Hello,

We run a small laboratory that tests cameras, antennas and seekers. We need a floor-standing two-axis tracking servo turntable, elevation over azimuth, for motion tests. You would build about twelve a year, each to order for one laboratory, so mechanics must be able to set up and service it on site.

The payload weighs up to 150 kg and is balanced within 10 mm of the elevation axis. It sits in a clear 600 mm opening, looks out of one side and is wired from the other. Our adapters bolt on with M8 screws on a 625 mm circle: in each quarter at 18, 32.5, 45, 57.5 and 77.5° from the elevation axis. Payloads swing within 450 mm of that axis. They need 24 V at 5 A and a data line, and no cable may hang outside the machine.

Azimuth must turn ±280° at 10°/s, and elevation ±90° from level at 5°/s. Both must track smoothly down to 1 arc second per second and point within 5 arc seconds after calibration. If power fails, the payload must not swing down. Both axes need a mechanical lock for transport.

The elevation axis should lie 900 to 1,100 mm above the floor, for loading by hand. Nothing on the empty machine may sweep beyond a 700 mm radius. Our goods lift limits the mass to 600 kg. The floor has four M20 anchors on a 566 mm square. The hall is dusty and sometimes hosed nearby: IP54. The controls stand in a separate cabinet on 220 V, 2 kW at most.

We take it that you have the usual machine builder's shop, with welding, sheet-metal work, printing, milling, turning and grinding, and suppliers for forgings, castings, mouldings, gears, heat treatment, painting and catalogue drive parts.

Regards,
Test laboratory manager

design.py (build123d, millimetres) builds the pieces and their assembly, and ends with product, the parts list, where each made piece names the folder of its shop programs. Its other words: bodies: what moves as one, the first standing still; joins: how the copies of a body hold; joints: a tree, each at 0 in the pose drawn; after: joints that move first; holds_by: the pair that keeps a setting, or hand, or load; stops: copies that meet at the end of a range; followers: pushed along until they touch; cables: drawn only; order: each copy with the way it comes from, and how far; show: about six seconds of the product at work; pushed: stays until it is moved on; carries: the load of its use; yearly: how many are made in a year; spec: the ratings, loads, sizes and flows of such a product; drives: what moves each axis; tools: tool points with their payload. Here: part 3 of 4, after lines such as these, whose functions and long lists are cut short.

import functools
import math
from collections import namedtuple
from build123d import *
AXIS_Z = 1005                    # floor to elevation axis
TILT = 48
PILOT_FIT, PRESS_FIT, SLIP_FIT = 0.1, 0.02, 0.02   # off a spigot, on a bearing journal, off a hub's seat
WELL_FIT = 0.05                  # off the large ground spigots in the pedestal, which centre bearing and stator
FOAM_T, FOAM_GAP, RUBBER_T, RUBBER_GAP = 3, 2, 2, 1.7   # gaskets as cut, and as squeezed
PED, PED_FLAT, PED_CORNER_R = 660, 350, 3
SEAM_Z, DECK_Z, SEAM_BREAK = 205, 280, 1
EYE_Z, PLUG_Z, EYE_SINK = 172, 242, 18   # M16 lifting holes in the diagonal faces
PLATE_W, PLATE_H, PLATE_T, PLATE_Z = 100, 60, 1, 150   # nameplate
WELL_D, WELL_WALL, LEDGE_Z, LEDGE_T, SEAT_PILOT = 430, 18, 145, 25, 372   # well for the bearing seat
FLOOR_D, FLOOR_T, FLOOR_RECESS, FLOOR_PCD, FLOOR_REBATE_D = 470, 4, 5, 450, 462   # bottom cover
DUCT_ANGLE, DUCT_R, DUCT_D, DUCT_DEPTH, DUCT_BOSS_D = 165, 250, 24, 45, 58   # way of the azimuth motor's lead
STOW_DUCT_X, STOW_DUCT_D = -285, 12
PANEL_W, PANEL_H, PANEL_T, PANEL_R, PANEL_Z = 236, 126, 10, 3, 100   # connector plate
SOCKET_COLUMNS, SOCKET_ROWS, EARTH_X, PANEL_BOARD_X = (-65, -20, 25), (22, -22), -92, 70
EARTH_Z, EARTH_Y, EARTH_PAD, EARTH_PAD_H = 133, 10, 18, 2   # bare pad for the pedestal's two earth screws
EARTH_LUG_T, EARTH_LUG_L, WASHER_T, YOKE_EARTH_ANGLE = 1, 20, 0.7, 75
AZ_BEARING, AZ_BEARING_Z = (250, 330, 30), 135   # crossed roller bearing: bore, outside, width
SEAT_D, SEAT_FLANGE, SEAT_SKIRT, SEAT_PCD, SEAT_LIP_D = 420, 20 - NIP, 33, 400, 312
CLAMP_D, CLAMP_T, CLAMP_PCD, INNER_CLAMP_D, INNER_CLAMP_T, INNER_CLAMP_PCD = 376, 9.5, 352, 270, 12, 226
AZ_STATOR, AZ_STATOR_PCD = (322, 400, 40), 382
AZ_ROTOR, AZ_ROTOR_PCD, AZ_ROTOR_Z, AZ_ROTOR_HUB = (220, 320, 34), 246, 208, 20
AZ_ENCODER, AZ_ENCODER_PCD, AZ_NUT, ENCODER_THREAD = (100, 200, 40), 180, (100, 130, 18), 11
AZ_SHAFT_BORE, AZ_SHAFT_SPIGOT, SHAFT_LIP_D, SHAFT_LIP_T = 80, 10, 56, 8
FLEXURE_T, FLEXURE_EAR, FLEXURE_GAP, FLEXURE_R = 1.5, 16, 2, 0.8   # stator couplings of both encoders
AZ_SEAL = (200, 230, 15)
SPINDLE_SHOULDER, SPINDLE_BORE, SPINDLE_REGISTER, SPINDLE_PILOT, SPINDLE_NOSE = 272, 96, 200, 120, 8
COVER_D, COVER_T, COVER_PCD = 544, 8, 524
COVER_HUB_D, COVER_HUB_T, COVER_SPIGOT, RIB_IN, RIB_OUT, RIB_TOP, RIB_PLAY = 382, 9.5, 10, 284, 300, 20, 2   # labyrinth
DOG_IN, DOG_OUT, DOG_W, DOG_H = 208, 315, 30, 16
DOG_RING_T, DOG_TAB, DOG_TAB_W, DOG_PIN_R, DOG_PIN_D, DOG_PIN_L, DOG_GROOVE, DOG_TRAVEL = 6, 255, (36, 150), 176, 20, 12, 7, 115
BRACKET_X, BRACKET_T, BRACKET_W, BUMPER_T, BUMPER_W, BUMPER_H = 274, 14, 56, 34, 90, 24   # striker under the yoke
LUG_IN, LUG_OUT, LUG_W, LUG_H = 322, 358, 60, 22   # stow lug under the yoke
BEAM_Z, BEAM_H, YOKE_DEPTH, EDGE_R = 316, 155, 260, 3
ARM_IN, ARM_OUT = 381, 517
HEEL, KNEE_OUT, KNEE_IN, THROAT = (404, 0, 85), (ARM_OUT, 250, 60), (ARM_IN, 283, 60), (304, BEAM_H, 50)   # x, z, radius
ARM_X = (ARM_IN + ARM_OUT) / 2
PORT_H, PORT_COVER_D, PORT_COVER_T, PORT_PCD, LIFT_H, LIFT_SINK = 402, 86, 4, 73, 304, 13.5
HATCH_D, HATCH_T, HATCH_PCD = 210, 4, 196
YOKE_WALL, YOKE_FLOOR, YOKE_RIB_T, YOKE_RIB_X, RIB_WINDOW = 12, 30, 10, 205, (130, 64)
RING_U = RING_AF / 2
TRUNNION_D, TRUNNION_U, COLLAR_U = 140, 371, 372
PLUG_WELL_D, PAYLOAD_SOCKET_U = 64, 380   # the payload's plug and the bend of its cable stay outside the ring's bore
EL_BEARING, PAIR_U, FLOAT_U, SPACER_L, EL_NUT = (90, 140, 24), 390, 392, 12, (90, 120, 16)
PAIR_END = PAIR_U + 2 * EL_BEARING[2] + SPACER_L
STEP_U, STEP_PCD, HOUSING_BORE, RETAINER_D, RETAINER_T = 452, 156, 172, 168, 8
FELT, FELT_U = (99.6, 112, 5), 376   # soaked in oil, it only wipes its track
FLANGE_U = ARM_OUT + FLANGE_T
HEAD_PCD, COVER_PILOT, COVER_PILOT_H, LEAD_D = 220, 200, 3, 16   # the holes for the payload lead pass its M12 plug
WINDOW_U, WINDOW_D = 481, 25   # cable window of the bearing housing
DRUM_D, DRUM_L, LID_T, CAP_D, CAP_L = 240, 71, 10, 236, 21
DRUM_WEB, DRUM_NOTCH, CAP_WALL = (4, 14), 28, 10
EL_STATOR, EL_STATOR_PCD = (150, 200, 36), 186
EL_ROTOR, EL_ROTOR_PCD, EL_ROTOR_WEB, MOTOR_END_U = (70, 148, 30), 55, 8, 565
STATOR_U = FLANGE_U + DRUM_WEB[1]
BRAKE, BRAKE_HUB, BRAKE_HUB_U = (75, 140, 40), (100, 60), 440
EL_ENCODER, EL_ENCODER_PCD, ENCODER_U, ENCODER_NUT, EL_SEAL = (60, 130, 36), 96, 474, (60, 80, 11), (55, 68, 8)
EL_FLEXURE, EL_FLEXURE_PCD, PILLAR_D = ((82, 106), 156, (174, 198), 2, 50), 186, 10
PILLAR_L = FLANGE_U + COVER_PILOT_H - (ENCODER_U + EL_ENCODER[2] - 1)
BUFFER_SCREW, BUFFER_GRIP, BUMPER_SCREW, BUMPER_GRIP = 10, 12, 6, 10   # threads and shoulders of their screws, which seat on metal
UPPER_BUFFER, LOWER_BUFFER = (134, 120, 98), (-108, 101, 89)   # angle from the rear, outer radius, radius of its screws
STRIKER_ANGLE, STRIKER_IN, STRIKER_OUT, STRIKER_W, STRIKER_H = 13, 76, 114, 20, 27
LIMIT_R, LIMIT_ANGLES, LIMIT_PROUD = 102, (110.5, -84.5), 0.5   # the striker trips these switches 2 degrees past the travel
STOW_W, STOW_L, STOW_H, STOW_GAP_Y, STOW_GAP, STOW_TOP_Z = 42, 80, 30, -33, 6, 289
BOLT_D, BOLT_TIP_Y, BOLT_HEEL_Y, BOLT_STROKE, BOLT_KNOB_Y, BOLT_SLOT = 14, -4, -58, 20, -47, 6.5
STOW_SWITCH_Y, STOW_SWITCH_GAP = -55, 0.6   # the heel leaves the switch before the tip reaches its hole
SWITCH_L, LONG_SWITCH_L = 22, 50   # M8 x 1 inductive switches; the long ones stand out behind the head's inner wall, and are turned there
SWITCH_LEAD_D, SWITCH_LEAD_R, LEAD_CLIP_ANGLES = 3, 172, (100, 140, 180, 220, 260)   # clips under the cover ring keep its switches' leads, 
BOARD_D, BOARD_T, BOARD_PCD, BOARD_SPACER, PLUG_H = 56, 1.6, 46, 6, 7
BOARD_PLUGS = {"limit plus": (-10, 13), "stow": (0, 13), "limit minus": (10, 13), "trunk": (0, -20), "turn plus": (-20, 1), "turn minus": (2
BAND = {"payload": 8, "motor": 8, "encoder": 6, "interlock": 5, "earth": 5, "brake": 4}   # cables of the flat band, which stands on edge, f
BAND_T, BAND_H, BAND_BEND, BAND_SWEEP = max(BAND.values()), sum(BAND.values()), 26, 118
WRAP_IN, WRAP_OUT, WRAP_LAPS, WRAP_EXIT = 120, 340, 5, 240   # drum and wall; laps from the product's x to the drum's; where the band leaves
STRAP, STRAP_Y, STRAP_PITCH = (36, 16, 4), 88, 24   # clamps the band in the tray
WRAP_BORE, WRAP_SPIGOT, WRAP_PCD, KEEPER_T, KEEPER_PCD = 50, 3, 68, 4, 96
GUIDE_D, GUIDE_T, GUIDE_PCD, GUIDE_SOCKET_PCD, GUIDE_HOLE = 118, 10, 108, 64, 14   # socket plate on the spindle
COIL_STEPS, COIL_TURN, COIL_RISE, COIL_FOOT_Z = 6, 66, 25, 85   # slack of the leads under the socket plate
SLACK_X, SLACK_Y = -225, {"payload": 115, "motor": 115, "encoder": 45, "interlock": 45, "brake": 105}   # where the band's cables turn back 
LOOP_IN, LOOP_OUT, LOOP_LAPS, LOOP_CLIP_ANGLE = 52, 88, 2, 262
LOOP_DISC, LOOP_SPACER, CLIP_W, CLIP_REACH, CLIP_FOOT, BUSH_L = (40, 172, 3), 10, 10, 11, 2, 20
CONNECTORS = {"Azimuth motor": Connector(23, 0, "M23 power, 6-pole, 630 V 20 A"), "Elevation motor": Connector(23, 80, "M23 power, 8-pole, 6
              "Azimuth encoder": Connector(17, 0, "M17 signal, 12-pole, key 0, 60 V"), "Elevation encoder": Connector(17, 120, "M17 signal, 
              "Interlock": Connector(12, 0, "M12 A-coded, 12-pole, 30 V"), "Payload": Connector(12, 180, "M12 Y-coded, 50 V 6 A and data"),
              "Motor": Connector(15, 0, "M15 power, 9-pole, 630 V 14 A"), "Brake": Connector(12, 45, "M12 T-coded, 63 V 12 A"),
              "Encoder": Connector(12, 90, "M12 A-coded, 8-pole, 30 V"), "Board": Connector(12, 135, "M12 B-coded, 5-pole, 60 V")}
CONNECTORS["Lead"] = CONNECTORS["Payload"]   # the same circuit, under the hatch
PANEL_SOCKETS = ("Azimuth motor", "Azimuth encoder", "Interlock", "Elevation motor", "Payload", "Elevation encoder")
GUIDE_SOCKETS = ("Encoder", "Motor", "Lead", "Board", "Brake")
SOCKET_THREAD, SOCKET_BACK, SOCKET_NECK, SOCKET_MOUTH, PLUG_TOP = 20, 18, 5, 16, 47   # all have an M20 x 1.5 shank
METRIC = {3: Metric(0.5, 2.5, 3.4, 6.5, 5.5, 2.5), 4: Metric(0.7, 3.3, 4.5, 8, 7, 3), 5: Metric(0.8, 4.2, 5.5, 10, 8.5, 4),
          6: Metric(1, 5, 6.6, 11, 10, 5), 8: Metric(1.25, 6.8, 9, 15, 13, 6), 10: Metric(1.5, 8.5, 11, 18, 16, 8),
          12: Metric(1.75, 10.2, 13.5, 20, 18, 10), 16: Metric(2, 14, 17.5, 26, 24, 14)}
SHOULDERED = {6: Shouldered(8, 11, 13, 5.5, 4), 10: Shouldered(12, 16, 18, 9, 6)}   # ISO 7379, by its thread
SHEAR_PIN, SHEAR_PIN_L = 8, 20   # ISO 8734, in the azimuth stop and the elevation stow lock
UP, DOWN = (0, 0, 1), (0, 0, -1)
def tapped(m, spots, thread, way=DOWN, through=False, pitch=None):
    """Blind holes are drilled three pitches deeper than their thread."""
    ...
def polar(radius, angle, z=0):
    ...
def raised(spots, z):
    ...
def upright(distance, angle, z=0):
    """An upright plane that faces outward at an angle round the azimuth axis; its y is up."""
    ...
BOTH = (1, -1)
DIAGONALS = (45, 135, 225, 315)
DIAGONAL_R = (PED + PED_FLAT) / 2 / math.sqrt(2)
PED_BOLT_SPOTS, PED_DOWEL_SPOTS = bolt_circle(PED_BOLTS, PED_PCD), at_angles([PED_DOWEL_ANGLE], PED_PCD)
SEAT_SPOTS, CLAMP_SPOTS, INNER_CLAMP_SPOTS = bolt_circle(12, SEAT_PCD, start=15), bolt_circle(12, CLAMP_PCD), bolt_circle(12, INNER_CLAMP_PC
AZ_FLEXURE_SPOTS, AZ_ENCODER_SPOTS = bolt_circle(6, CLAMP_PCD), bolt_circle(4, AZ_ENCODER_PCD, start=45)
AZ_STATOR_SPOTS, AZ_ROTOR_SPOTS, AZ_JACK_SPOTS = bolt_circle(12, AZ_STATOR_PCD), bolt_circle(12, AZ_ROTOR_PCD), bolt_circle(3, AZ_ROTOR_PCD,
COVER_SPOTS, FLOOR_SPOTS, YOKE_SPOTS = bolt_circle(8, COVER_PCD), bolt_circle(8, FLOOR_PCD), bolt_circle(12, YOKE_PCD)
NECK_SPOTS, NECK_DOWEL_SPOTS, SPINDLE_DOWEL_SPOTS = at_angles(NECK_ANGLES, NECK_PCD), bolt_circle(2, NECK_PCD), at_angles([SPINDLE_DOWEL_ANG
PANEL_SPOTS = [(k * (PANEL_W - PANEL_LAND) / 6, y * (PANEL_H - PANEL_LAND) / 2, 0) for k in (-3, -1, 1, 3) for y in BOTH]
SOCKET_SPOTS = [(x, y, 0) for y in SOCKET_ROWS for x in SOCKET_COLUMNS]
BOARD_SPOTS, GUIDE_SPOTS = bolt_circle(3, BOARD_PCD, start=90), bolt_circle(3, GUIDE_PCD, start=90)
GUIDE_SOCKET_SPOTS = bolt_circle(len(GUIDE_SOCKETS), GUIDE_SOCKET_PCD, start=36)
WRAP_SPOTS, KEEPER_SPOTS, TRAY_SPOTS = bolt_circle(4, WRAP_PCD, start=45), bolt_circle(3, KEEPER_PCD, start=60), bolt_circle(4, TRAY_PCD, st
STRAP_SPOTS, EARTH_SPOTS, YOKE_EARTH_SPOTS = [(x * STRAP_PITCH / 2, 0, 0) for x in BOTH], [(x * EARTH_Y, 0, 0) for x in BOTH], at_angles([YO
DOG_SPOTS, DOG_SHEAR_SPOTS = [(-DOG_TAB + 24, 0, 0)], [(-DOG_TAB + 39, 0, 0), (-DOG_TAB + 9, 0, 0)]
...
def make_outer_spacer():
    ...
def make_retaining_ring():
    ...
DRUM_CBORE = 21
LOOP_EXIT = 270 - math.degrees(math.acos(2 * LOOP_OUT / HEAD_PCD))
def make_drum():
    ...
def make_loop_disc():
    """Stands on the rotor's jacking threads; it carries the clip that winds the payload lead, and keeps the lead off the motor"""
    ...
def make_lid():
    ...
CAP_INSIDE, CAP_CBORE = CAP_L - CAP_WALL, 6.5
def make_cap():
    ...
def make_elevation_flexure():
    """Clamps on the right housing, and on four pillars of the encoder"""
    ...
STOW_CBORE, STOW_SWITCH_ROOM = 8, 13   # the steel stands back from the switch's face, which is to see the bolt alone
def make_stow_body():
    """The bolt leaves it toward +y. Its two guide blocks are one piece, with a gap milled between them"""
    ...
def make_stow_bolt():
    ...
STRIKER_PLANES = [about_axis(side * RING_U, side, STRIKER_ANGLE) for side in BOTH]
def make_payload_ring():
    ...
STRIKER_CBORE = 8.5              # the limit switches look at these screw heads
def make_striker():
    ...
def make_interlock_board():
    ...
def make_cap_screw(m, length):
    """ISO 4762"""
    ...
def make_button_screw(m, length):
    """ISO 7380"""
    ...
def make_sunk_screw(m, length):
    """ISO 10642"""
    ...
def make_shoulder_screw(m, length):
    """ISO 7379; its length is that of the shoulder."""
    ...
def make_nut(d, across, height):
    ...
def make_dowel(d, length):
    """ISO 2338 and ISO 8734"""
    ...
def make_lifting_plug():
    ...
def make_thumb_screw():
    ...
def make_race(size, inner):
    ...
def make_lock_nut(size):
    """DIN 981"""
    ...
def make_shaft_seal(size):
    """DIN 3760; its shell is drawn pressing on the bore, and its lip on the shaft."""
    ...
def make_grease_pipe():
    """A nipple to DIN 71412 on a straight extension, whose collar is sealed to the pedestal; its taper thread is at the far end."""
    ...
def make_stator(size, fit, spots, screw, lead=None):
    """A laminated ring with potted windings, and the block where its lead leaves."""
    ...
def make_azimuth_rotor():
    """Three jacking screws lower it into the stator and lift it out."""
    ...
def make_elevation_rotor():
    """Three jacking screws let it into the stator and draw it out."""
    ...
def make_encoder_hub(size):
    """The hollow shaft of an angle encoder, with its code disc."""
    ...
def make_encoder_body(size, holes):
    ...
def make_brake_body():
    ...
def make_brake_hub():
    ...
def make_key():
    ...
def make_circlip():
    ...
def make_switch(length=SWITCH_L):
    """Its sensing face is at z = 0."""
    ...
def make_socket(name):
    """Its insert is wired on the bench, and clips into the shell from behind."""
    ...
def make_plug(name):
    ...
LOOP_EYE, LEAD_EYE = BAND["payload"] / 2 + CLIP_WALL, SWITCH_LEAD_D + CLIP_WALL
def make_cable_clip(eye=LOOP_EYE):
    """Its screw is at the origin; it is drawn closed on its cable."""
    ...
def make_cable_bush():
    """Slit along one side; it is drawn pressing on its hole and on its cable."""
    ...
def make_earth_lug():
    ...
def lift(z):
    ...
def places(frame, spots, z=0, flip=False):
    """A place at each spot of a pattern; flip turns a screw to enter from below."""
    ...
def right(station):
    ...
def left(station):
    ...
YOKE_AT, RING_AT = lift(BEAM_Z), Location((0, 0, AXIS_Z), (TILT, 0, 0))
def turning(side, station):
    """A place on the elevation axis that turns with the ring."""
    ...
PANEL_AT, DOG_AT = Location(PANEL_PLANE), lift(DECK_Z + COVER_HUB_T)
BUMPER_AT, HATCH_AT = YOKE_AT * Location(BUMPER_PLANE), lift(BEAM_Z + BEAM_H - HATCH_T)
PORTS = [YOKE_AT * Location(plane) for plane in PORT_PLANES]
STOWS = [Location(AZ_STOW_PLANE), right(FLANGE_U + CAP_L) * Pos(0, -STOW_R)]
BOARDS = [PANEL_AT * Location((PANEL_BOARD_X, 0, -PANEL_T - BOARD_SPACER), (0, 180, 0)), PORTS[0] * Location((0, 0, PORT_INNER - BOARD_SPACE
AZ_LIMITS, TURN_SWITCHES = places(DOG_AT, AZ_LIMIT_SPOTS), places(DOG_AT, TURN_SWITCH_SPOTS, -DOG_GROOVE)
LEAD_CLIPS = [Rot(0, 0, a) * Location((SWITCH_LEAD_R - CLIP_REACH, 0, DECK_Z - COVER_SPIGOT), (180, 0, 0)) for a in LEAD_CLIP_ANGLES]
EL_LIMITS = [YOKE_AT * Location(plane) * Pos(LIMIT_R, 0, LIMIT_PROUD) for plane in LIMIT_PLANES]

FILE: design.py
STOW_SWITCHES = [at * Pos(0, STOW_SWITCH_Y, (STOW_H - BOLT_D) / 2 - STOW_SWITCH_GAP) for at in STOWS]

BUFFERS = {buffer: [YOKE_AT * Location(plane) for plane in planes] for buffer, planes in BUFFER_PLANES.items()}
STRIKERS = [RING_AT * Location(plane) for plane in STRIKER_PLANES]
AZ_ENCODER_AT = Location((0, 0, AZ_ENCODER_Z), (180, 0, 0))
CLAMP_AT, FLOOR_AT, GUIDE_AT = lift(AZ_BEARING_Z + AZ_BEARING[2]), lift(FLOOR_RECESS - FLOOR_T), lift(BEAM_Z + SPINDLE_NOSE)
TRAY_AT = Location((0, 0, FLOOR_RECESS), (0, 0, TRAY_TURN))
STRAP_AT, KEEPER_AT = TRAY_AT * Pos(CHANNEL_X, STRAP_Y, TRAY_H), lift(BAND_Z - KEEPER_T)
ON_PANEL, ON_GUIDE = dict(zip(PANEL_SOCKETS, places(PANEL_AT, SOCKET_SPOTS))), dict(zip(GUIDE_SOCKETS, places(GUIDE_AT, GUIDE_SOCKET_SPOTS, GUIDE_T)))
IN_RING = {"Payload": turning(-1, PAYLOAD_SOCKET_U) * Rot(180, 0, 0)}
LOOP_SPACER_AT = turning(-1, MOTOR_END_U + EL_ROTOR_WEB)
LOOP_DISC_AT = LOOP_SPACER_AT * lift(LOOP_SPACER)
CLIP_AT = LOOP_DISC_AT * Rot(0, 0, LOOP_CLIP_ANGLE) * Pos(LOOP_IN - CLIP_REACH, 0, LOOP_DISC[2])
EL_FLEXURE_AT = right(FLANGE_U + COVER_PILOT_H)
# Each lug lies on a toothed washer, and that on bare metal: at the connector plate's stud, twice on the pedestal's pad, and in the yoke.
EARTH_SEATS = [PANEL_AT * Location((EARTH_X, 0, -PANEL_T), (180, 0, 0)), *[Location(EARTH_PLANE) * Rot(0, 0, a) * Pos(EARTH_Y, 0) for a in (180, 0)],
               YOKE_AT * Location((*YOKE_EARTH_SPOTS[0][:2], YOKE_FLOOR), (0, 0, YOKE_EARTH_ANGLE + 180))]
EARTH_LUGS = [at * lift(WASHER_T) for at in EARTH_SEATS]
SHEAR_PINS = [*places(DOG_AT, DOG_SHEAR_SPOTS), *places(YOKE_AT, BRACKET_SHEAR_SPOTS, -SHEAR_PIN_L / 2), *places(STOWS[1], STOW_SHEAR_SPOTS, -CAP_WALL)]
PAIR = (PAIR_U, PAIR_END - EL_BEARING[2])

# name: (standard, size, length, places)
CAP, BUTTON_HEAD, SUNK, SHOULDER = "ISO4762", "ISO7380", "ISO10642", "ISO7379"
SCREWS = {
    "Floor screw": (SUNK, 5, 14, places(FLOOR_AT, FLOOR_SPOTS, 0, True)),
    "Tray screw": (SUNK, 5, 20, places(FLOOR_AT, FLOOR_HOLES["tray"].spots, 0, True)),
    "Strap screw": (CAP, 5, 16, places(STRAP_AT, STRAP_SPOTS, STRAP[2])),
    "Keeper screw": (SUNK, 4, 14, places(KEEPER_AT, KEEPER_SPOTS, 0, True)),
    "Wrap screw": (CAP, 5, 20, places(lift(BAND_Z + WRAP_H), WRAP_SPOTS, SHAFT_LIP_T)),
    "Panel screw": (SUNK, 5, 20, places(PANEL_AT, PANEL_SPOTS)),
    "Earth stud": (CAP, 6, 20, [EARTH_LUGS[0] * lift(EARTH_LUG_T)]),
    "Earth screw": (CAP, 6, 12, [at * lift(EARTH_LUG_T) for at in EARTH_LUGS[1:]]),
    "Board screw": (CAP, 3, 12, [p for at in BOARDS for p in places(at, BOARD_SPOTS, BOARD_T)]),
    "Seat screw": (CAP, 10, 40, places(lift(LEDGE_Z), SEAT_SPOTS, SEAT_FLANGE)),
    "Outer clamp screw": (CAP, 8, 25, places(CLAMP_AT, CLAMP_SPOTS, CLAMP_T)),
    "Inner clamp screw": (CAP, 8, 25, places(lift(AZ_BEARING_Z), INNER_CLAMP_SPOTS, -INNER_CLAMP_T, True)),
    "Azimuth flexure screw": (CAP, 8, 12, places(lift(AZ_ENCODER_Z), AZ_FLEXURE_SPOTS, 0, True)),
    "Azimuth encoder screw": (BUTTON_HEAD, 5, 8, places(lift(AZ_ENCODER_Z), AZ_ENCODER_SPOTS, FLEXURE_T)),
    "Pedestal screw": (CAP, 12, 65, places(lift(DECK_Z), PED_BOLT_SPOTS, -UPPER_CBORE)),
    "Azimuth stator screw": (CAP, 6, 55, places(lift(SEAM_Z), AZ_STATOR_SPOTS, AZ_STATOR[2])),
    "Azimuth rotor screw": (CAP, 8, 35, places(lift(AZ_ROTOR_Z), AZ_ROTOR_SPOTS, AZ_ROTOR_HUB)),
    "Cover screw": (CAP, 5, 20, places(lift(DECK_Z), COVER_SPOTS, COVER_T)),
    "Lead clip screw": (CAP, 4, 8, [at * lift(CLIP_FOOT) for at in LEAD_CLIPS]),
    "Dog screw": (CAP, 8, 12, places(DOG_AT, DOG_SPOTS, DOG_RING_T + DOG_H - DOG_HOLES[0].bore_depth)),
    "Guide screw": (CAP, 5, 20, places(GUIDE_AT, GUIDE_SPOTS, GUIDE_T)),
    "Flange screw": (CAP, 10, 25, places(lift(NECK_Z), NECK_SPOTS, NECK_CBORE, True)),
    "Target screw": (CAP, 6, 10, places(lift(NECK_Z), TARGET_SPOTS, 0, True)),
    "Yoke screw": (CAP, 12, 70, places(YOKE_AT, YOKE_SPOTS, YOKE_FLOOR)),   # tightened to 50 N m only: the heads bear on cast aluminium
    "Bracket screw": (CAP, 6, 30, places(YOKE_AT, BRACKET_SPOTS, BRACKET_HOLES[0].bore_depth - BUMPER_H, True)),
    "Bumper screw": (SHOULDER, BUMPER_SCREW, BUMPER_GRIP, [BUMPER_AT * lift(BUMPER_GRIP)]),
    "Lug screw": (CAP, 8, 30, places(YOKE_AT, LUG_SPOTS, LUG_HOLES[0].bore_depth - LUG_H, True)),
    "Hatch screw": (SUNK, 4, 12, places(HATCH_AT, HATCH_SPOTS, HATCH_T)),
    "Arm cover screw": (SUNK, 4, 12, [p for at in PORTS for p in places(at, PORT_SPOTS)]),
    "Buffer screw": (SHOULDER, BUFFER_SCREW, BUFFER_GRIP, [p for side in (0, 1) for b, ats in BUFFERS.items() for p in places(ats[side], buffer_spots(b), BUFFER_GRIP)]),
    "Striker screw": (CAP, 8, 30, [p for at in STRIKERS for p in places(at, STRIKER_SPOTS, STRIKER_H - STRIKER_CBORE)]),
    "Trunnion screw": (CAP, 8, 25, [p for side in BOTH for p in places(turning(side, TRUNNION_U), TRUNNION_SPOTS, -TRUNNION_CBORE)]),
    "Housing screw": (CAP, 8, 25, [p for at in (right, left) for p in places(at(FLANGE_U), HEAD_SPOTS, -HOUSING_CBORE)]),
    "Retainer screw": (CAP, 6, 20, places(right(RETAINER_U), STEP_SPOTS, RETAINER_T)),
    "Brake screw": (CAP, 6, 20, places(left(STEP_U), STEP_SPOTS, RETAINER_T)),
    "Drum screw": (CAP, 6, 60, places(left(FLANGE_U), DRUM_SPOTS, DRUM_L - DRUM_CBORE)),
    "Elevation stator screw": (CAP, 5, 45, places(left(STATOR_U), EL_STATOR_SPOTS, EL_STATOR[2])),
    "Elevation rotor screw": (CAP, 6, 20, places(turning(-1, MOTOR_END_U), EL_ROTOR_SPOTS, EL_ROTOR_WEB)),
    "Lid screw": (BUTTON_HEAD, 5, 20, places(left(FLANGE_U + DRUM_L), HEAD_SPOTS, LID_T)),
    "Loop screw": (BUTTON_HEAD, 6, 20, places(LOOP_DISC_AT, EL_JACK_SPOTS, LOOP_DISC[2])),
    "Clip screw": (BUTTON_HEAD, 4, 6, [CLIP_AT * lift(CLIP_FOOT)]),
    "Elevation flexure screw": (BUTTON_HEAD, 4, 6, places(EL_FLEXURE_AT, EL_FLEXURE_SPOTS, FLEXURE_T)),
    "Elevation encoder screw": (CAP, 4, 35, places(EL_FLEXURE_AT, EL_ENCODER_SPOTS, FLEXURE_T)),
    "Cap screw": (CAP, 6, 25, places(right(FLANGE_U), DRUM_SPOTS, CAP_L - CAP_CBORE)),
    "Stow screw": (CAP, 5, 30, [p for at in STOWS for p in places(at, STOW_SPOTS, STOW_H - STOW_CBORE)])}


def screws(name):
    standard, m, length, spots = SCREWS[name]
    make = {CAP: make_cap_screw, BUTTON_HEAD: make_button_screw, SUNK: make_sunk_screw, SHOULDER: make_shoulder_screw}[standard]
    return each(spots, make(m, length))


def each(spots, piece):
    return [at * piece for at in spots]


def sockets(name):
    return each([where[name] for where in (ON_PANEL, ON_GUIDE, IN_RING) if name in where], make_socket(name))


if __name__ == "__main__":
    assembly = Compound(children=[
        lift(0) * make_lower_pedestal(),  # Lower pedestal-1
        lift(SEAM_Z) * make_upper_pedestal(),  # Upper pedestal-1
        Location(upright(PED / 2, 270, PLATE_Z)) * make_nameplate(),  # Nameplate-1
        *each([Location(upright(DIAGONAL_R, a, PLUG_Z)) for a in DIAGONALS], make_lifting_plug()),  # Lifting plug
        lift(FLOOR_SEAT - FOAM_T) * make_bottom_gasket(),  # Bottom gasket-1
        FLOOR_AT * make_bottom_cover(),  # Bottom cover-1
        TRAY_AT * make_wrap_tray(),  # Wrap tray-1
        STRAP_AT * make_band_strap(),  # Band strap-1
        lift(BAND_Z) * make_wrap_drum(),  # Wrap drum-1
        KEEPER_AT * make_band_keeper(),  # Band keeper-1
        Location(GREASE_PLANE) * make_grease_pipe(),  # Grease pipe-1
        PANEL_AT * lift(-PANEL_SEAT) * make_connector_gasket(),  # Connector gasket-1
        PANEL_AT * make_connector_plate(),  # Connector plate-1
        *sockets("Azimuth motor"),  # Azimuth motor socket
        *sockets("Elevation motor"),  # Elevation motor socket
        *sockets("Azimuth encoder"),  # Azimuth encoder socket
        *sockets("Elevation encoder"),  # Elevation encoder socket
        *sockets("Interlock"),  # Interlock socket
        *sockets("Payload"),  # Payload socket
        *sockets("Lead"),  # Lead socket
        *sockets("Motor"),  # Motor socket
        *sockets("Brake"),  # Brake socket
        *sockets("Encoder"),  # Encoder socket
        *sockets("Board"),  # Board socket
        ON_GUIDE["Lead"] * make_plug("Lead"),  # Lead plug-1
        ON_GUIDE["Motor"] * make_plug("Motor"),  # Motor plug-1
        ON_GUIDE["Brake"] * make_plug("Brake"),  # Brake plug-1
        ON_GUIDE["Encoder"] * make_plug("Encoder"),  # Encoder plug-1
        ON_GUIDE["Board"] * make_plug("Board"),  # Board plug-1
        *each(EARTH_LUGS, make_earth_lug()),  # Earth lug
        *each([*EARTH_SEATS, PANEL_AT * Pos(EARTH_X, 0)], make_flat_ring(6.4, 11, WASHER_T)),  # Earth washer
        PANEL_AT * Pos(EARTH_X, 0, WASHER_T) * make_nut(6, 10, 5.2),  # Earth nut-1
        *each(BOARDS, make_interlock_board()),  # Interlock board
        *each([p for at in BOARDS for p in places(at, BOARD_SPOTS, -BOARD_SPACER)], make_flat_ring(3.2, 6, BOARD_SPACER)),  # Board spacer
        lift(LEDGE_Z) * make_bearing_seat(),  # Bearing seat-1
        lift(AZ_BEARING_Z) * make_race(AZ_BEARING, False),  # Azimuth bearing outer-1
        lift(AZ_BEARING_Z) * make_race(AZ_BEARING, True),  # Azimuth bearing inner-1
        CLAMP_AT * make_clamp_ring(),  # Clamp ring-1
        lift(AZ_BEARING_Z) * make_spindle(),  # Spindle-1
        lift(AZ_BEARING_Z) * make_encoder_shaft(),  # Encoder shaft-1
        lift(AZ_ENCODER_Z) * make_azimuth_flexure(),  # Azimuth flexure-1
        AZ_ENCODER_AT * make_encoder_body(AZ_ENCODER, [tapped(5, AZ_ENCODER_SPOTS, ENCODER_THREAD, UP)]),  # Azimuth encoder body-1
        AZ_ENCODER_AT * make_encoder_hub(AZ_ENCODER),  # Azimuth encoder hub-1
        AZ_ENCODER_AT * lift(AZ_ENCODER[2]) * make_lock_nut(AZ_NUT),  # Azimuth encoder nut-1
        lift(SEAM_Z) * make_stator(AZ_STATOR, WELL_FIT, AZ_STATOR_SPOTS, 6, DUCT_ANGLE),  # Azimuth stator-1
        lift(AZ_ROTOR_Z) * make_azimuth_rotor(),  # Azimuth rotor-1
        lift(DECK_Z) * make_cover_ring(),  # Cover ring-1
        lift(DECK_Z - COVER_SPIGOT) * make_shaft_seal(AZ_SEAL),  # Azimuth seal-1
        DOG_AT * make_dog_ring(),  # Dog ring-1
        DOG_AT * Pos(-DOG_PIN_R, 0, DOG_RING_T - DOG_PIN_L) * make_dog_pin(),  # Dog pin-1
        DOG_AT * lift(DOG_RING_T) * make_dog(),  # Dog-1
        *each(AZ_LIMITS, make_switch()),  # Limit switch
        *each(EL_LIMITS, make_switch(LONG_SWITCH_L)),  # Long limit switch
        *each(TURN_SWITCHES, make_switch()),  # Turn switch
        *each(LEAD_CLIPS, make_cable_clip(LEAD_EYE)),  # Lead clip
        *each(STOW_SWITCHES, make_switch()),  # Stow switch
        *each(STOWS, make_stow_body()),  # Stow body
        *each([at * Location((0, 0, STOW_H / 2), (-90, 0, 0)) for at in STOWS], make_stow_bolt()),  # Stow bolt
        *each([at * Location((-STOW_W / 2, BOLT_KNOB_Y, STOW_H / 2), (0, -90, 0)) for at in STOWS], make_thumb_screw()),  # Thumb screw
        *each(places(lift(SEAM_Z), PED_DOWEL_SPOTS, -15) + places(YOKE_AT, NECK_DOWEL_SPOTS, -15), make_dowel(10, 30)),  # Frame dowel
        *each(places(lift(NECK_Z), SPINDLE_DOWEL_SPOTS, -12) + [p for s in BOTH for p in places(turning(s, RING_U), TRUNNION_DOWEL_SPOTS, -10)], make_dowel(8, 20)),  # Shaft dowel
        *each(SHEAR_PINS, make_dowel(SHEAR_PIN, SHEAR_PIN_L)),  # Shear pin
        GUIDE_AT * make_cable_guide(),  # Cable guide-1
        lift(NECK_Z) * make_output_flange(),  # Output flange-1
        YOKE_AT * make_yoke(),  # Yoke-1
        YOKE_AT * make_bumper_bracket(),  # Bumper bracket-1
        YOKE_AT * make_bumper(),  # Bumper-1
        YOKE_AT * make_stow_lug(),  # Stow lug-1
        HATCH_AT * lift(-FOAM_GAP) * make_hatch_gasket(),  # Hatch gasket-1
        HATCH_AT * make_hatch(),  # Hatch-1
        *each(PORTS, make_arm_cover()),  # Arm cover
        *each([at * lift(-PORT_RECESS) for at in PORTS], make_arm_gasket()),  # Arm gasket
        *each(BUFFERS[UPPER_BUFFER], make_upper_buffer()),  # Upper buffer
        *each(BUFFERS[LOWER_BUFFER], make_lower_buffer()),  # Lower buffer
        *each([right(ARM_OUT), left(ARM_OUT)], make_bearing_housing()),  # Bearing housing
        *each([right(FELT_U), left(FELT_U)], make_felt_ring()),  # Felt ring
        RING_AT * make_payload_ring(),  # Payload ring-1
        *each(STRIKERS, make_striker()),  # Striker
        turning(1, RING_U) * make_encoder_trunnion(),  # Encoder trunnion-1
        turning(-1, RING_U) * make_motor_trunnion(),  # Motor trunnion-1
        *each([right(u) for u in PAIR], make_race(EL_BEARING, False)),  # Locating bearing outer
        *each([turning(1, u) for u in PAIR], make_race(EL_BEARING, True)),  # Locating bearing inner
        turning(1, PAIR_U + EL_BEARING[2]) * make_inner_spacer(),  # Inner spacer-1
        right(PAIR_U + EL_BEARING[2]) * make_outer_spacer(),  # Outer spacer-1
        right(RETAINER_U) * make_retaining_ring(),  # Retaining ring-1
        left(FLOAT_U) * make_race(EL_BEARING, False),  # Floating bearing outer-1
        turning(-1, FLOAT_U) * make_race(EL_BEARING, True),  # Floating bearing inner-1
        *each([turning(1, PAIR_END), turning(-1, FLOAT_END)], make_lock_nut(EL_NUT)),  # Bearing nut
        turning(-1, RING_U) * Location(KEY_PLANE) * make_key(),  # Brake key-1
        left(STEP_U) * make_brake_body(),  # Brake body-1
        turning(-1, BRAKE_HUB_U) * make_brake_hub(),  # Brake hub-1
        turning(-1, CIRCLIP_U) * make_circlip(),  # Brake circlip-1
        left(FLANGE_U) * make_drum(),  # Drum-1
        left(FLANGE_U + DRUM_WEB[1]) * Pos(LEAD_SPOTS[0]) * make_cable_bush(),  # Cable bush-1
        left(STATOR_U) * make_stator(EL_STATOR, PILOT_FIT, EL_STATOR_SPOTS, 5),  # Elevation stator-1
        turning(-1, ROTOR_U) * make_elevation_rotor(),  # Elevation rotor-1
        *each(places(LOOP_SPACER_AT, EL_JACK_SPOTS), make_flat_ring(6.4, 10, LOOP_SPACER)),  # Loop spacer
        LOOP_DISC_AT * make_loop_disc(),  # Loop disc-1
        CLIP_AT * make_cable_clip(),  # Cable clip-1
        left(FLANGE_U + DRUM_L) * make_lid(),  # Lid-1
        right(ENCODER_U) * make_encoder_body(EL_ENCODER, [tapped(4, raised(EL_ENCODER_SPOTS, EL_ENCODER[2] - 1), ENCODER_THREAD)]),  # Elevation encoder body-1
        turning(1, ENCODER_U) * make_encoder_hub(EL_ENCODER),  # Elevation encoder hub-1
        turning(1, ENCODER_END) * make_lock_nut(ENCODER_NUT),  # Elevation encoder nut-1
        *each(places(EL_FLEXURE_AT, EL_ENCODER_SPOTS, -PILLAR_L), make_flat_ring(4.3, PILLAR_D, PILLAR_L)),  # Encoder pillar
        EL_FLEXURE_AT * make_elevation_flexure(),  # Elevation flexure-1
        right(FLANGE_U) * make_cap(),  # Cap-1
        right(FLANGE_U + CAP_INSIDE) * make_shaft_seal(EL_SEAL),  # Cap seal-1
        *screws("Floor screw"),  # Floor screw
        *screws("Tray screw"),  # Tray screw
        *screws("Strap screw"),  # Strap screw
        *screws("Keeper screw"),  # Keeper screw
        *screws("Wrap screw"),  # Wrap screw
        *screws("Panel screw"),  # Panel screw
        *screws("Earth stud"),  # Earth stud
        *screws("Earth screw"),  # Earth screw
        *screws("Board screw"),  # Board screw
        *screws("Seat screw"),  # Seat screw
        *screws("Outer clamp screw"),  # Outer clamp screw
        *screws("Inner clamp screw"),  # Inner clamp screw
        *screws("Azimuth flexure screw"),  # Azimuth flexure screw
        *screws("Azimuth encoder screw"),  # Azimuth encoder screw
        *screws("Pedestal screw"),  # Pedestal screw
        *screws("Azimuth stator screw"),  # Azimuth stator screw
        *screws("Azimuth rotor screw"),  # Azimuth rotor screw
        *screws("Cover screw"),  # Cover screw
        *screws("Lead clip screw"),  # Lead clip screw
        *screws("Dog screw"),  # Dog screw
        *screws("Guide screw"),  # Guide screw
        *screws("Flange screw"),  # Flange screw
        *screws("Target screw"),  # Target screw
        *screws("Yoke screw"),  # Yoke screw
        *screws("Bracket screw"),  # Bracket screw
        *screws("Bumper screw"),  # Bumper screw
        *screws("Lug screw"),  # Lug screw
        *screws("Hatch screw"),  # Hatch screw
        *screws("Arm cover screw"),  # Arm cover screw
        *screws("Buffer screw"),  # Buffer screw
        *screws("Striker screw"),  # Striker screw
        *screws("Trunnion screw"),  # Trunnion screw
        *screws("Housing screw"),  # Housing screw
        *screws("Retainer screw"),  # Retainer screw
        *screws("Brake screw"),  # Brake screw
        *screws("Drum screw"),  # Drum screw
        *screws("Elevation stator screw"),  # Elevation stator screw
        *screws("Elevation rotor screw"),  # Elevation rotor screw
        *screws("Lid screw"),  # Lid screw
        *screws("Loop screw"),  # Loop screw
        *screws("Clip screw"),  # Clip screw
        *screws("Elevation flexure screw"),  # Elevation flexure screw
        *screws("Elevation encoder screw"),  # Elevation encoder screw
        *screws("Cap screw"),  # Cap screw
        *screws("Stow screw"),  # Stow screw
    ])

# ================================================================== harness
Curve = namedtuple("Curve", "at way")


def cable(d, finish, *legs):
    """A cable through corners and points of curves, one list for each body that holds it; corners are bent to a little over three diameters."""
    stations = [(body, Vector(p.at), p.way) if isinstance(p, Curve) else (body, Vector(p), None) for body, points in legs for p in points]
    ways = [(b[1] - a[1]).normalized() for a, b in zip(stations, stations[1:])]
    through = []
    for (body, corner, way), into, out in zip(stations, ways[:1] + ways, ways + ways[-1:]):
        reach = 0 if way else (3 * d + 1) * math.tan(math.radians(into.get_angle(out)) / 2)
        through += [(body, corner - into * reach, into), (body, corner + out * reach, out)] if reach > 0.5 else [(body, corner, Vector(way or into + out).normalized())]
    return {"d": d, "finish": finish, "through": [[body, [round(v, 2) for v in at], [round(v, 4) for v in way]] for body, at, way in through]}


def point(at, x=0, y=0, z=0):
    return tuple((at * Pos(x, y, z)).position)


def spiral(at, first, last, z=0):
    """Points of a spiral or an arc about the z of a place, from one (radius, angle) to another."""
    steps, sweep, points = math.ceil(abs(last[1] - first[1]) / 30), last[1] - first[1], []
    for k in range(steps + 1):
        radius, place = first[0] + (last[0] - first[0]) * k / steps, at * Rot(0, 0, first[1] + sweep * k / steps)
        points.append(Curve(point(place, radius, 0, z), tuple(Vector(point(place, last[0] - first[0], radius * math.radians(sweep))) - place.position)))
    return points


def behind(socket, run, dx=0, dy=0):
    """Straight out of the back of a socket."""
    return [point(socket, dx, dy, -SOCKET_BACK), point(socket, dx, dy, -SOCKET_BACK - run)]


def from_lug(k, run):
    return [point(EARTH_LUGS[k], EARTH_LUG_L, 0, 3.6), point(EARTH_LUGS[k], EARTH_LUG_L + run, 0, 3.6)]


def into_plug(board, name, run):
    """Straight into a socket of an interlock board."""
    return [point(BOARDS[board], *BOARD_PLUGS[name], BOARD_T + PLUG_H + run), point(BOARDS[board], *BOARD_PLUGS[name], BOARD_T + PLUG_H)]

def in_the_band(name, finish, start, end):
    """Round its loop of slack, down into the tray's clamped channel, round the clock spring, through the drum's clamped slot, and up the spindle, with which it turns."""
    d, names = BAND[name], list(BAND)
    above = sum(BAND[n] for n in names[names.index(name) + 1:]) + d / 2
    z, ramp, riser = BAND_Z + BAND_SLOT * (1 - above / BAND_H), STRAP_Y + 12 + above / 4, WRAP_BORE / 2 - 11 - above
    channel = [point(TRAY_AT, CHANNEL_X, ramp + run, z - FLOOR_RECESS + rise) for run, rise in ((42, 24), (0, 0))]
    slack = [(x, SLACK_Y[name], channel[0][2]) for x in (start[-1][0], SLACK_X)] if name in SLACK_Y else []
    coil = spiral(lift(z), (-CHANNEL_X, WRAP_EXIT), ((WRAP_IN + BAND_T) / 2, 360 * WRAP_LAPS + BAND_ENTRY))
    bend = spiral(Pos(BEND_X, -BAND_BEND, z), (BAND_BEND, BAND_ENTRY), (BAND_BEND, 90))
    return cable(d, finish, ("base", [*start, *slack, *channel, *coil[:len(coil) // 2]]), ("yoke", [*coil[len(coil) // 2:], *bend[1:], (riser, 0, z), (riser, 0, COIL_FOOT_Z), *end]))


def to_the_guide(name):
    """Once round the spindle's bore, so that the socket plate lifts by 90 to be wired."""
    end, (x, y, z) = behind(ON_GUIDE[name], 20)
    return [*[polar(GUIDE_SOCKET_PCD / 2, math.degrees(math.atan2(y, x)) + COIL_TURN * k, z - COIL_RISE * k) for k in range(COIL_STEPS, -1, -1)], end]


def up_the_arm(name, side):
    """From its plug under the hatch, along the crossbeam and up an arm, through the windows of the ribs."""
    x, y, top = point(ON_GUIDE[name], z=PLUG_TOP)
    z, arm = top + 30, side * (ARM_X + 22)
    return [(x, y, top), (x, y, z), (side * 350, y, z), (arm, y, BEAM_Z + KNEE_IN[1] - 20), (arm, y, BEAM_Z + PORT_H - 50)]


def payload_lead():
    """One moulded lead from the plug under the hatch to the socket in the trunnion. The bush and the clip grip it, and the spiral between them takes up the elevation."""
    plane = LOOP_DISC_AT * lift(LOOP_DISC[2] + LOOP_EYE)
    coil = spiral(left(-plane.position.X), (LOOP_OUT, LOOP_EXIT + 360 * LOOP_LAPS), (LOOP_IN, LOOP_CLIP_ANGLE - TILT))
    centre, bend = LOOP_IN - BAND_BEND + 1, BAND_BEND - 1   # inside the clip it curls in to a radius, and dives into the trunnion
    inward = plane * Rot(0, 0, LOOP_CLIP_ANGLE - math.degrees(math.asin(bend / centre)))
    along = math.sqrt(centre ** 2 - bend ** 2)
    curl = spiral(inward * Pos(along, bend), (bend, math.degrees(math.asin(bend / centre))), (bend, -90))
    dive = spiral(inward * Location((along, 0, -bend), (90, 0, 0)), (bend, 90), (bend, 180))
    return cable(BAND["payload"], "black PUR", ("yoke", [*up_the_arm("Lead", -1), (-ARM_X, 0, LEAD_Z), (plane.position.X, 0, LEAD_Z), *coil[:len(coil) // 2]]),
                 ("ring", [*coil[len(coil) // 2:], *curl[1:-1], *dive, point(inward, along - bend, 0, -60), *behind(IN_RING["Payload"], 50)[::-1]]))


def duct(radius, aside, z):
    return point(Rot(0, 0, DUCT_ANGLE), radius, aside, z)


def azimuth_switch_lead(switch, plug, side, layer):
    """Up into the clips under the cover ring, round to the duct, and down to the board; the two layers lie one above the other."""
    x, y, _ = point(switch)
    angle, aside, down, level = math.degrees(math.atan2(y, x)) % 360, 8.5 * side, DUCT_R - 4 + 7 * layer, 147 + 2 * side + 8 * layer
    z = DECK_Z - COVER_SPIGOT - LEAD_EYE + SWITCH_LEAD_D * (layer - 0.5)
    rise = [point(switch, z=-SWITCH_L), point(switch, z=-SWITCH_L - 18), polar(SWITCH_LEAD_R, angle - 15 * side, z)]
    ring = spiral(lift(z), (SWITCH_LEAD_R, angle - 20 * side), (SWITCH_LEAD_R, DUCT_ANGLE + 9 * side))
    return cable(SWITCH_LEAD_D, "black PVC", ("base", [*rise, *ring, duct(SWITCH_LEAD_R, aside, z), duct(down, aside, z),
                                                       duct(down, aside, level), duct(DUCT_R + 35, aside, level), (-268, 10, level), (-268, -50, level), *into_plug(0, plug, 33 - 6 * layer)]))


def with_slack(plug, y):
    """Hangs in a loop behind the board, so that the arm cover comes out by 150 before a plug is drawn."""
    turn, end = into_plug(1, plug, 30)
    x, port_z = turn[0] + 6, BEAM_Z + PORT_H
    return [(x, y, port_z + 70), (x, y, port_z - 65), (x, turn[1], port_z - 65), (x, turn[1], port_z - 15), turn, end]


def elevation_limit_lead(k, plug, angles):
    station = ARM_IN + LONG_SWITCH_L + 14 + 6 * k
    arc = [point(right(station), *polar(LIMIT_R + 4, a)) for a in angles]
    return cable(3, "black PVC", ("yoke", [point(EL_LIMITS[k], z=-LONG_SWITCH_L), point(EL_LIMITS[k], z=ARM_IN - station), *arc, *with_slack(plug, 56 - 8 * k)]))


LEAD_Z, WINDOW_Z = AXIS_Z - HEAD_PCD / 2, AXIS_Z - 150
TRUNK_TURN, TRUNK_END = into_plug(1, "trunk", 50)
# Every lead to the connector plate lies in a loop, so that the plate comes out by 110 to be wired from behind.
CABLES = [
    cable(9, "orange PUR", ("base", [*behind(ON_PANEL["Azimuth motor"], 27), (-275, 120, 130), (-240, 125, 65), duct(DUCT_R, 0, 90), duct(DUCT_R, 0, SEAM_Z + 51),
                                     duct(AZ_STATOR[1] / 2 - 3, 0, SEAM_Z + 51)])),
    cable(6, "green PUR", ("base", [*behind(ON_PANEL["Azimuth encoder"], 52), (-245, -35, 125), (-255, -25, 70), (-250, 20, AZ_ENCODER_Z - 24), (-98, 20, AZ_ENCODER_Z - 24)])),
    cable(5, "grey PVC", ("base", [*behind(ON_PANEL["Interlock"], 30, dx=3), behind(ON_PANEL["Interlock"], 30, 3, -42)[1], *into_plug(0, "trunk", 22)])),
    *[azimuth_switch_lead(switches[k], f"{kind} {way}", side, layer)
      for layer, (kind, switches) in enumerate((("turn", TURN_SWITCHES), ("limit", AZ_LIMITS))) for k, (way, side) in enumerate((("plus", 1), ("minus", -1)))],
    cable(3, "black PVC", ("base", [point(STOW_SWITCHES[0], z=-SWITCH_L), (STOW_DUCT_X, 0, STOW_TOP_Z + STOW_SWITCH_Y), (STOW_DUCT_X, 0, 160), (STOW_DUCT_X, -100, 175), *into_plug(0, "stow", 20)])),
    cable(5, "green-yellow PVC", ("base", [*from_lug(0, 12), (-235, 0, 105), (-215, 40, 95), *from_lug(1, 25)[::-1]])),
    in_the_band("payload", "black PUR", behind(ON_PANEL["Payload"], 35), to_the_guide("Lead")),
    in_the_band("motor", "orange PUR", behind(ON_PANEL["Elevation motor"], 35, dy=-3), to_the_guide("Motor")),
    in_the_band("encoder", "green PUR", behind(ON_PANEL["Elevation encoder"], 45), to_the_guide("Encoder")),
    in_the_band("interlock", "grey PVC", behind(ON_PANEL["Interlock"], 50, dx=-3), to_the_guide("Board")),
    in_the_band("earth", "green-yellow PVC", from_lug(2, 22), [point(GUIDE_AT, z=-50), point(GUIDE_AT, z=YOKE_FLOOR - SPINDLE_NOSE + WASHER_T + 3.6), from_lug(3, 0)[0]]),
    in_the_band("brake", "orange PUR", behind(ON_PANEL["Elevation motor"], 35, dy=4), to_the_guide("Brake")),
    cable(BAND["motor"], "orange PUR", ("yoke", [*up_the_arm("Motor", -1), (3 - WINDOW_U, 7.5, WINDOW_Z - 20), (3 - WINDOW_U, 7.5, AXIS_Z - 77), (-STATOR_U - 2, 7.5, AXIS_Z - 77)])),
    cable(BAND["brake"], "orange PUR", ("yoke", [*up_the_arm("Brake", -1), (-WINDOW_U, -10, WINDOW_Z - 20), (-WINDOW_U, -7, WINDOW_Z + 30), (-WINDOW_U, -7, AXIS_Z - BRAKE[1] / 2)])),
    payload_lead(),
    cable(BAND["encoder"], "green PUR", ("yoke", [*up_the_arm("Encoder", 1), (WINDOW_U, 6, WINDOW_Z), (WINDOW_U, 6, AXIS_Z - EL_ENCODER[1] / 2)])),
    cable(BAND["interlock"], "grey PVC", ("yoke", [*up_the_arm("Board", 1), (ARM_X + 22, -15, TRUNK_END[2] + 110), (ARM_X + 22, TRUNK_TURN[1], TRUNK_END[2] + 110), TRUNK_TURN, TRUNK_END])),
    elevation_limit_lead(0, "limit plus", range(125, 250, 15)),
    elevation_limit_lead(1, "limit minus", (-108,)),
    cable(3, "black PVC", ("yoke", [point(STOW_SWITCHES[1], z=-SWITCH_L), (FLANGE_U - 10, -2, AXIS_Z - 79), (WINDOW_U, -4, AXIS_Z - 78), (WINDOW_U, -4, WINDOW_Z), *with_slack("stow", 36)]))]


# ================================================================== product
GREY, BLACK_STEEL, AMBER = "#b7bfc0 paint", "blackened steel", "#b08d57 plastic"


def made(name, material, finish):
    return {name: {"folder": name.lower().replace(" ", "_"), "material": material, "finish": finish}}


def bought(name, what, finish="steel", **more):
    return {name: {"bought": what, "finish": finish, **more}}


def thread(male, d, pitch, start, end, x=0, y=0):
    return {"male": male, "d": d, "pitch": pitch, "from": [x, y, start], "to": [x, y, end]}


def screw(name):
    standard, m, length, _ = SCREWS[name]
    finish = GREY if name in ("Cover screw", "Arm cover screw", "Hatch screw", "Lid screw") else "zinc steel"
    if standard == SHOULDER:
        size = SHOULDERED[m]
        return bought(name, f"shoulder screw {standard} {size.d}x{length} M{m}", finish, grams=round(0.006 * (size.head ** 2 * size.height + size.d ** 2 * length + m * m * size.thread)),
                      threads=[thread(True, m, METRIC[m].pitch, -length, -length - size.thread)])
    return bought(name, f"{standard} M{m}x{length}", finish)


def connector(name):
    """The socket of a circuit, and its plug if that lies inside the machine."""
    shell, _, what = CONNECTORS[name]
    inside = name in ON_GUIDE
    socket = bought(f"{name} socket", f"keyed panel socket {what}", BLACK_STEEL, grams=2 * shell + 10,
                    threads=[thread(True, SOCKET_THREAD, 1.5, 0, -10), *[thread(True, shell, 1, SOCKET_NECK, SOCKET_MOUTH)] * inside])
    plug = bought(f"{name} plug", f"keyed cable plug {what}", "black plastic", grams=2 * shell, threads=[thread(False, shell, 1, SOCKET_NECK, SOCKET_MOUTH)])
    return socket | plug if inside else socket


def tapped_in(m, spots, start, end):
    return [thread(False, m, METRIC[m].pitch, start, end, x, y) for x, y, _ in spots]


def copies(name, first=1, last=None):
    return [f"{name}-{k}" for k in range(first, (last or len(SCREWS[name][3])) + 1)]


def put(names, way, travel):
    return {"put": names if isinstance(names, list) else [names], "from": [round(v, 5) for v in way], "travel": travel}


def first(name):
    return {"put": [name]}


def screw_in(name, way, start=1, end=None, travel=None):
    return put(copies(name, start, end), way, travel or SCREWS[name][2] + (25 if SCREWS[name][0] == SHOULDER else 10))


def group(name, *steps):
    return {"group": name, "steps": list(steps)}


RIGHT, LEFT, FRONT, REAR = (1, 0, 0), (-1, 0, 0), (0, -1, 0), (0, 1, 0)
RING_UP = point(Rot(TILT, 0, 0), z=1)
AZ_BEARING_NAME, AZ_MOTOR = "crossed roller bearing RB25030UU CC0 P2 250x330x30, preloaded, sealed, with grease groove", "frameless torque motor 400x220, 60 N m, 310 V 6 A, with thermistor"
AZ_ENCODER_NAME, EL_ENCODER_NAME = "absolute angle encoder 200x100 hollow shaft, 26 bit with turn counter, 5 V, rated for safe speed monitoring", "absolute angle encoder 130x60 hollow shaft, 26 bit, 5 V, rated for safe speed monitoring"
PAIR_NAME, FLOAT_NAME = "angular contact ball bearing 7018 AC 2RZ P4 90x140x24, matched back to back with light preload, greased for life", "deep groove ball bearing 6018 2RZ P5 90x140x24, greased for life"
EL_MOTOR, BRAKE_NAME = "frameless torque motor 200x70, 25 N m, 310 V 3 A, with thermistor", "spring-applied holding brake 60 N m, 24 V 30 W, disc on a splined hub"
SWITCH_NAME, SWITCH_THREAD = "inductive proximity switch M8x1, flush, 2 mm range, 24 V PNP", [thread(True, 8, 1, 0, -SWITCH_L)]
PANEL_SOCKET_COPIES = [f"{name} socket-1" for name in PANEL_SOCKETS]
GUIDE_SOCKET_COPIES, PLUG_COPIES = ([f"{name} {half}-1" for name in GUIDE_SOCKETS] for half in ("socket", "plug"))

product = {
    "name": "Two-axis tracking servo turntable",
    "yearly": 12,
    "pieces": {
        **made("Lower pedestal", "cast iron", GREY), **made("Upper pedestal", "cast iron", GREY), **made("Nameplate", "aluminium 5052-H32", "#14161b paint"),
        **made("Bottom cover", "aluminium 5052-H32", GREY), **made("Bottom gasket", "foam", "black rubber"),
        **made("Connector plate", "aluminium 6061-T6", GREY), **made("Connector gasket", "rubber NBR", "black rubber"),
        **made("Wrap tray", "acetal (POM)", "white plastic"), **made("Wrap drum", "acetal (POM)", "white plastic"),
        **made("Band strap", "aluminium 5052-H32", "aluminium"), **made("Band keeper", "aluminium 5052-H32", "aluminium"), **made("Loop disc", "aluminium 5052-H32", "aluminium"),
        **made("Cable guide", "aluminium 6061-T6", "aluminium"), **made("Interlock board", "FR4", "green plastic"),
        **made("Bearing seat", "cast iron", "cast iron"), **made("Clamp ring", "steel C45", BLACK_STEEL), **made("Spindle", "alloy steel 42CrMo4", "steel"),
        **made("Encoder shaft", "steel C45", BLACK_STEEL), **made("Cover ring", "aluminium 6061-T6", GREY),
        **made("Dog ring", "structural steel S355", BLACK_STEEL), **made("Dog pin", "steel C45", "steel"), **made("Dog", "steel C45", GREY),
        **made("Output flange", "structural steel S355", GREY),
        **made("Yoke", "aluminium A356", GREY), **made("Bumper bracket", "steel C45", GREY), **made("Bumper", "TPU", "#6b5636 plastic"), **made("Stow lug", "steel C45", GREY),
        **made("Hatch", "aluminium 5052-H32", GREY), **made("Hatch gasket", "foam", "black rubber"), **made("Arm cover", "aluminium 6061-T6", GREY), **made("Arm gasket", "rubber NBR", "black rubber"),
        **made("Upper buffer", "TPU", AMBER), **made("Lower buffer", "TPU", AMBER), **made("Bearing housing", "steel C45", GREY), **made("Felt ring", "felt", "grey felt"),
        **made("Payload ring", "aluminium A356", GREY), **made("Striker", "steel C45", BLACK_STEEL),
        **made("Encoder trunnion", "alloy steel 42CrMo4", "steel"), **made("Motor trunnion", "alloy steel 42CrMo4", "steel"),
        **made("Inner spacer", "steel C45", "steel"), **made("Outer spacer", "steel C45", "steel"), **made("Retaining ring", "steel C45", BLACK_STEEL),
        **made("Drum", "aluminium 6061-T6", GREY), **made("Lid", "aluminium 6061-T6", GREY), **made("Cap", "aluminium 6061-T6", GREY),
        **made("Azimuth flexure", "stainless spring steel 301", "stainless steel"), **made("Elevation flexure", "stainless spring steel 301", "stainless steel"),
        **made("Stow body", "steel C45", GREY), **made("Stow bolt", "stainless steel 420", "stainless steel"),
        **bought("Azimuth bearing outer", AZ_BEARING_NAME, grams=2900), **bought("Azimuth bearing inner", AZ_BEARING_NAME, grams=5200),
        **bought("Azimuth stator", AZ_MOTOR, "copper", grams=11500), **bought("Azimuth rotor", AZ_MOTOR, grams=7500, threads=tapped_in(8, AZ_JACK_SPOTS, 0, AZ_ROTOR_HUB)),
        **bought("Azimuth encoder body", AZ_ENCODER_NAME, "black paint", grams=2100, threads=tapped_in(5, AZ_ENCODER_SPOTS, 0, ENCODER_THREAD)),
        **bought("Azimuth encoder hub", AZ_ENCODER_NAME, grams=1200),
        **bought("Azimuth encoder nut", "lock nut KM20 M100x2", grams=700, threads=[thread(False, AZ_NUT[0], 2, 0, AZ_NUT[2])]),
        **bought("Azimuth seal", "radial shaft seal 200x230x15", "black rubber", material="rubber NBR", grams=180),
        **bought("Locating bearing outer", PAIR_NAME, grams=560), **bought("Locating bearing inner", PAIR_NAME, grams=590),
        **bought("Floating bearing outer", FLOAT_NAME, grams=500), **bought("Floating bearing inner", FLOAT_NAME, grams=520),
        **bought("Bearing nut", "lock nut KM18 M90x2", grams=550, threads=[thread(False, EL_NUT[0], 2, 0, EL_NUT[2])]),
        **bought("Elevation stator", EL_MOTOR, "copper", grams=3300),
        **bought("Elevation rotor", EL_MOTOR, grams=2500, threads=tapped_in(6, EL_JACK_SPOTS, MOTOR_END_U - ROTOR_U + EL_ROTOR_WEB, MOTOR_END_U - ROTOR_U)),
        **bought("Brake body", BRAKE_NAME, BLACK_STEEL, grams=2400), **bought("Brake hub", BRAKE_NAME, grams=1700), **bought("Brake key", "parallel key DIN 6885 A 20x12x56", grams=97),
        **bought("Brake circlip", "circlip DIN 471 75x2.5", BLACK_STEEL, material="spring steel", grams=25, flexible=True),
        **bought("Elevation encoder body", EL_ENCODER_NAME, "black paint", grams=700, threads=tapped_in(4, EL_ENCODER_SPOTS, EL_ENCODER[2] - 1, EL_ENCODER[2] - 1 - ENCODER_THREAD)),
        **bought("Encoder pillar", "steel spacer 4.3x10x25", "zinc steel", grams=13), **bought("Loop spacer", "steel spacer 6.4x10x10", "zinc steel", grams=4),
        **bought("Elevation encoder hub", EL_ENCODER_NAME, grams=500),
        **bought("Elevation encoder nut", "lock nut KM12 M60x2", grams=170, threads=[thread(False, ENCODER_NUT[0], 2, 0, ENCODER_NUT[2])]),
        **bought("Cap seal", "radial shaft seal 55x68x8", "black rubber", material="rubber NBR", grams=16),
        **bought("Limit switch", SWITCH_NAME + " NC", "nickel", grams=12, threads=SWITCH_THREAD), **bought("Stow switch", SWITCH_NAME + " NO", "nickel", grams=12, threads=SWITCH_THREAD),
        **bought("Turn switch", SWITCH_NAME + " NC", "nickel", grams=12, threads=SWITCH_THREAD),
        **bought("Long limit switch", SWITCH_NAME + f" NC, {LONG_SWITCH_L} long", "nickel", grams=18, threads=[thread(True, 8, 1, 0, -LONG_SWITCH_L)]),
        **{piece: what for name in CONNECTORS for piece, what in connector(name).items()},
        **bought("Grease pipe", "grease nipple DIN 71412 A on a straight extension M6x1, 130 long", "zinc steel", grams=50,
                 threads=[thread(True, 6, 1, (SEAT_D - PED) / 2, (SEAT_D - PED) / 2 - 10)]),
        **bought("Lifting plug", "screw plug M16 with hexagon socket", GREY, grams=38, threads=[thread(True, 16, 2, 0, -14)]),
        **bought("Thumb screw", "knurled thumb screw M6x25 with collar", "stainless steel", grams=22, threads=[thread(True, 6, 1, -2, -25)]),
        **bought("Cable clip", "P-clip for 8 mm cable, M4", "white plastic", material="PA6", grams=1),
        **bought("Lead clip", "P-clip for 6 mm cable, M4", "white plastic", material="PA6", grams=1),
        **bought("Cable bush", "slit cable bush 8x16x20", "black rubber", material="rubber NBR", grams=4),
        **bought("Earth lug", "ring terminal M6 for 6 mm2 earth wire", "tin", material="copper", grams=3), **bought("Earth nut", "ISO4032 M6"),
        **bought("Earth washer", "toothed lock washer DIN 6798 A 6.4", "zinc steel", grams=0.3),
        **bought("Board spacer", "nylon spacer 3.2x6x6", "white plastic", material="PA6", grams=0.1),
        **bought("Frame dowel", "ISO2338 10x30"), **bought("Shaft dowel", "ISO2338 8x20"), **bought("Shear pin", "hardened dowel pin ISO 8734 8x20", grams=8),
        # Screws are of class 10.9 or better. They, the lock nuts and the switches are set with thread locker, which also seals the holes that go through; the earth screws are set dry.
        **{name: screw(name)[name] for name in SCREWS}},
    "bodies": {
        "base": ["Lower pedestal-1"],
        "yoke": ["Yoke-1", "Output flange-1", "Spindle-1", "Encoder shaft-1", "Azimuth bearing inner-1", "Azimuth rotor-1", "Azimuth encoder hub-1", "Azimuth encoder nut-1",
                 "Cable guide-1", *GUIDE_SOCKET_COPIES, *PLUG_COPIES, "Wrap drum-1", "Band keeper-1", "Cable bush-1", *copies("Arm gasket", 1, 4), *copies("Shear pin", 3, 6),
                 "Earth lug-4", "Earth washer-4", "Earth screw-3",
                 "Bumper bracket-1", "Bumper-1", "Stow lug-1", "Hatch gasket-1", "Hatch-1", "Frame dowel-2", "Frame dowel-3", "Shaft dowel-1",
                 *copies("Arm cover", 1, 4), *copies("Upper buffer", 1, 2), *copies("Lower buffer", 1, 2), *copies("Bearing housing", 1, 2), *copies("Felt ring", 1, 2),
                 *copies("Locating bearing outer", 1, 2), "Outer spacer-1", "Retaining ring-1", "Floating bearing outer-1", "Brake body-1", "Drum-1", "Elevation stator-1", "Lid-1",
                 "Elevation encoder body-1", *copies("Encoder pillar", 1, 4), "Elevation flexure-1", "Cap-1", "Cap seal-1", "Stow body-2", "Stow switch-2", *copies("Long limit switch", 1, 2),
                 "Interlock board-2", *copies("Board spacer", 4, 6), *copies("Board screw", 4), *copies("Stow screw", 5),
                 *[c for name in ("Inner clamp", "Azimuth rotor", "Guide", "Flange", "Yoke", "Bracket", "Bumper", "Lug", "Hatch", "Arm cover", "Buffer", "Housing", "Retainer",
                                  "Brake", "Drum", "Elevation stator", "Lid", "Elevation flexure", "Elevation encoder", "Cap", "Keeper", "Wrap", "Target") for c in copies(name + " screw")]],
        "ring": ["Payload ring-1", *copies("Striker", 1, 2), "Encoder trunnion-1", "Motor trunnion-1", *copies("Shaft dowel", 2, 3), *copies("Locating bearing inner", 1, 2),
                 "Inner spacer-1", "Floating bearing inner-1", *copies("Bearing nut", 1, 2), "Brake key-1", "Brake hub-1", "Elevation rotor-1", "Elevation encoder hub-1",
                 "Elevation encoder nut-1", "Brake circlip-1", "Payload socket-2", *copies("Loop spacer", 1, 3), "Loop disc-1", "Cable clip-1",
                 *[c for name in ("Striker", "Trunnion", "Elevation rotor", "Loop", "Clip") for c in copies(name + " screw")]],
        "dog": ["Dog ring-1", "Dog pin-1", "Dog-1", *copies("Dog screw"), *copies("Shear pin", 1, 2)],
        "azimuth bolt": ["Stow bolt-1"], "azimuth knob": ["Thumb screw-1"],
        "elevation bolt": ["Stow bolt-2"], "elevation knob": ["Thumb screw-2"]},
    "joins": [["Nameplate-1", "Lower pedestal-1", "glue"], ["Dog pin-1", "Dog ring-1", "press"], ["Azimuth seal-1", "Cover ring-1", "press"], ["Cap seal-1", "Cap-1", "press"],
              ["Frame dowel-2", "Yoke-1", "press"], ["Frame dowel-3", "Yoke-1", "press"], ["Shaft dowel-1", "Spindle-1", "press"],
              ["Shaft dowel-2", "Payload ring-1", "press"], ["Shaft dowel-3", "Payload ring-1", "press"], ["Cable bush-1", "Drum-1", "press"],
              *[[f"Shear pin-{k + 1}", piece, "press"] for k, piece in enumerate(("Dog ring-1", "Dog ring-1", "Yoke-1", "Yoke-1", "Cap-1", "Cap-1"))]],
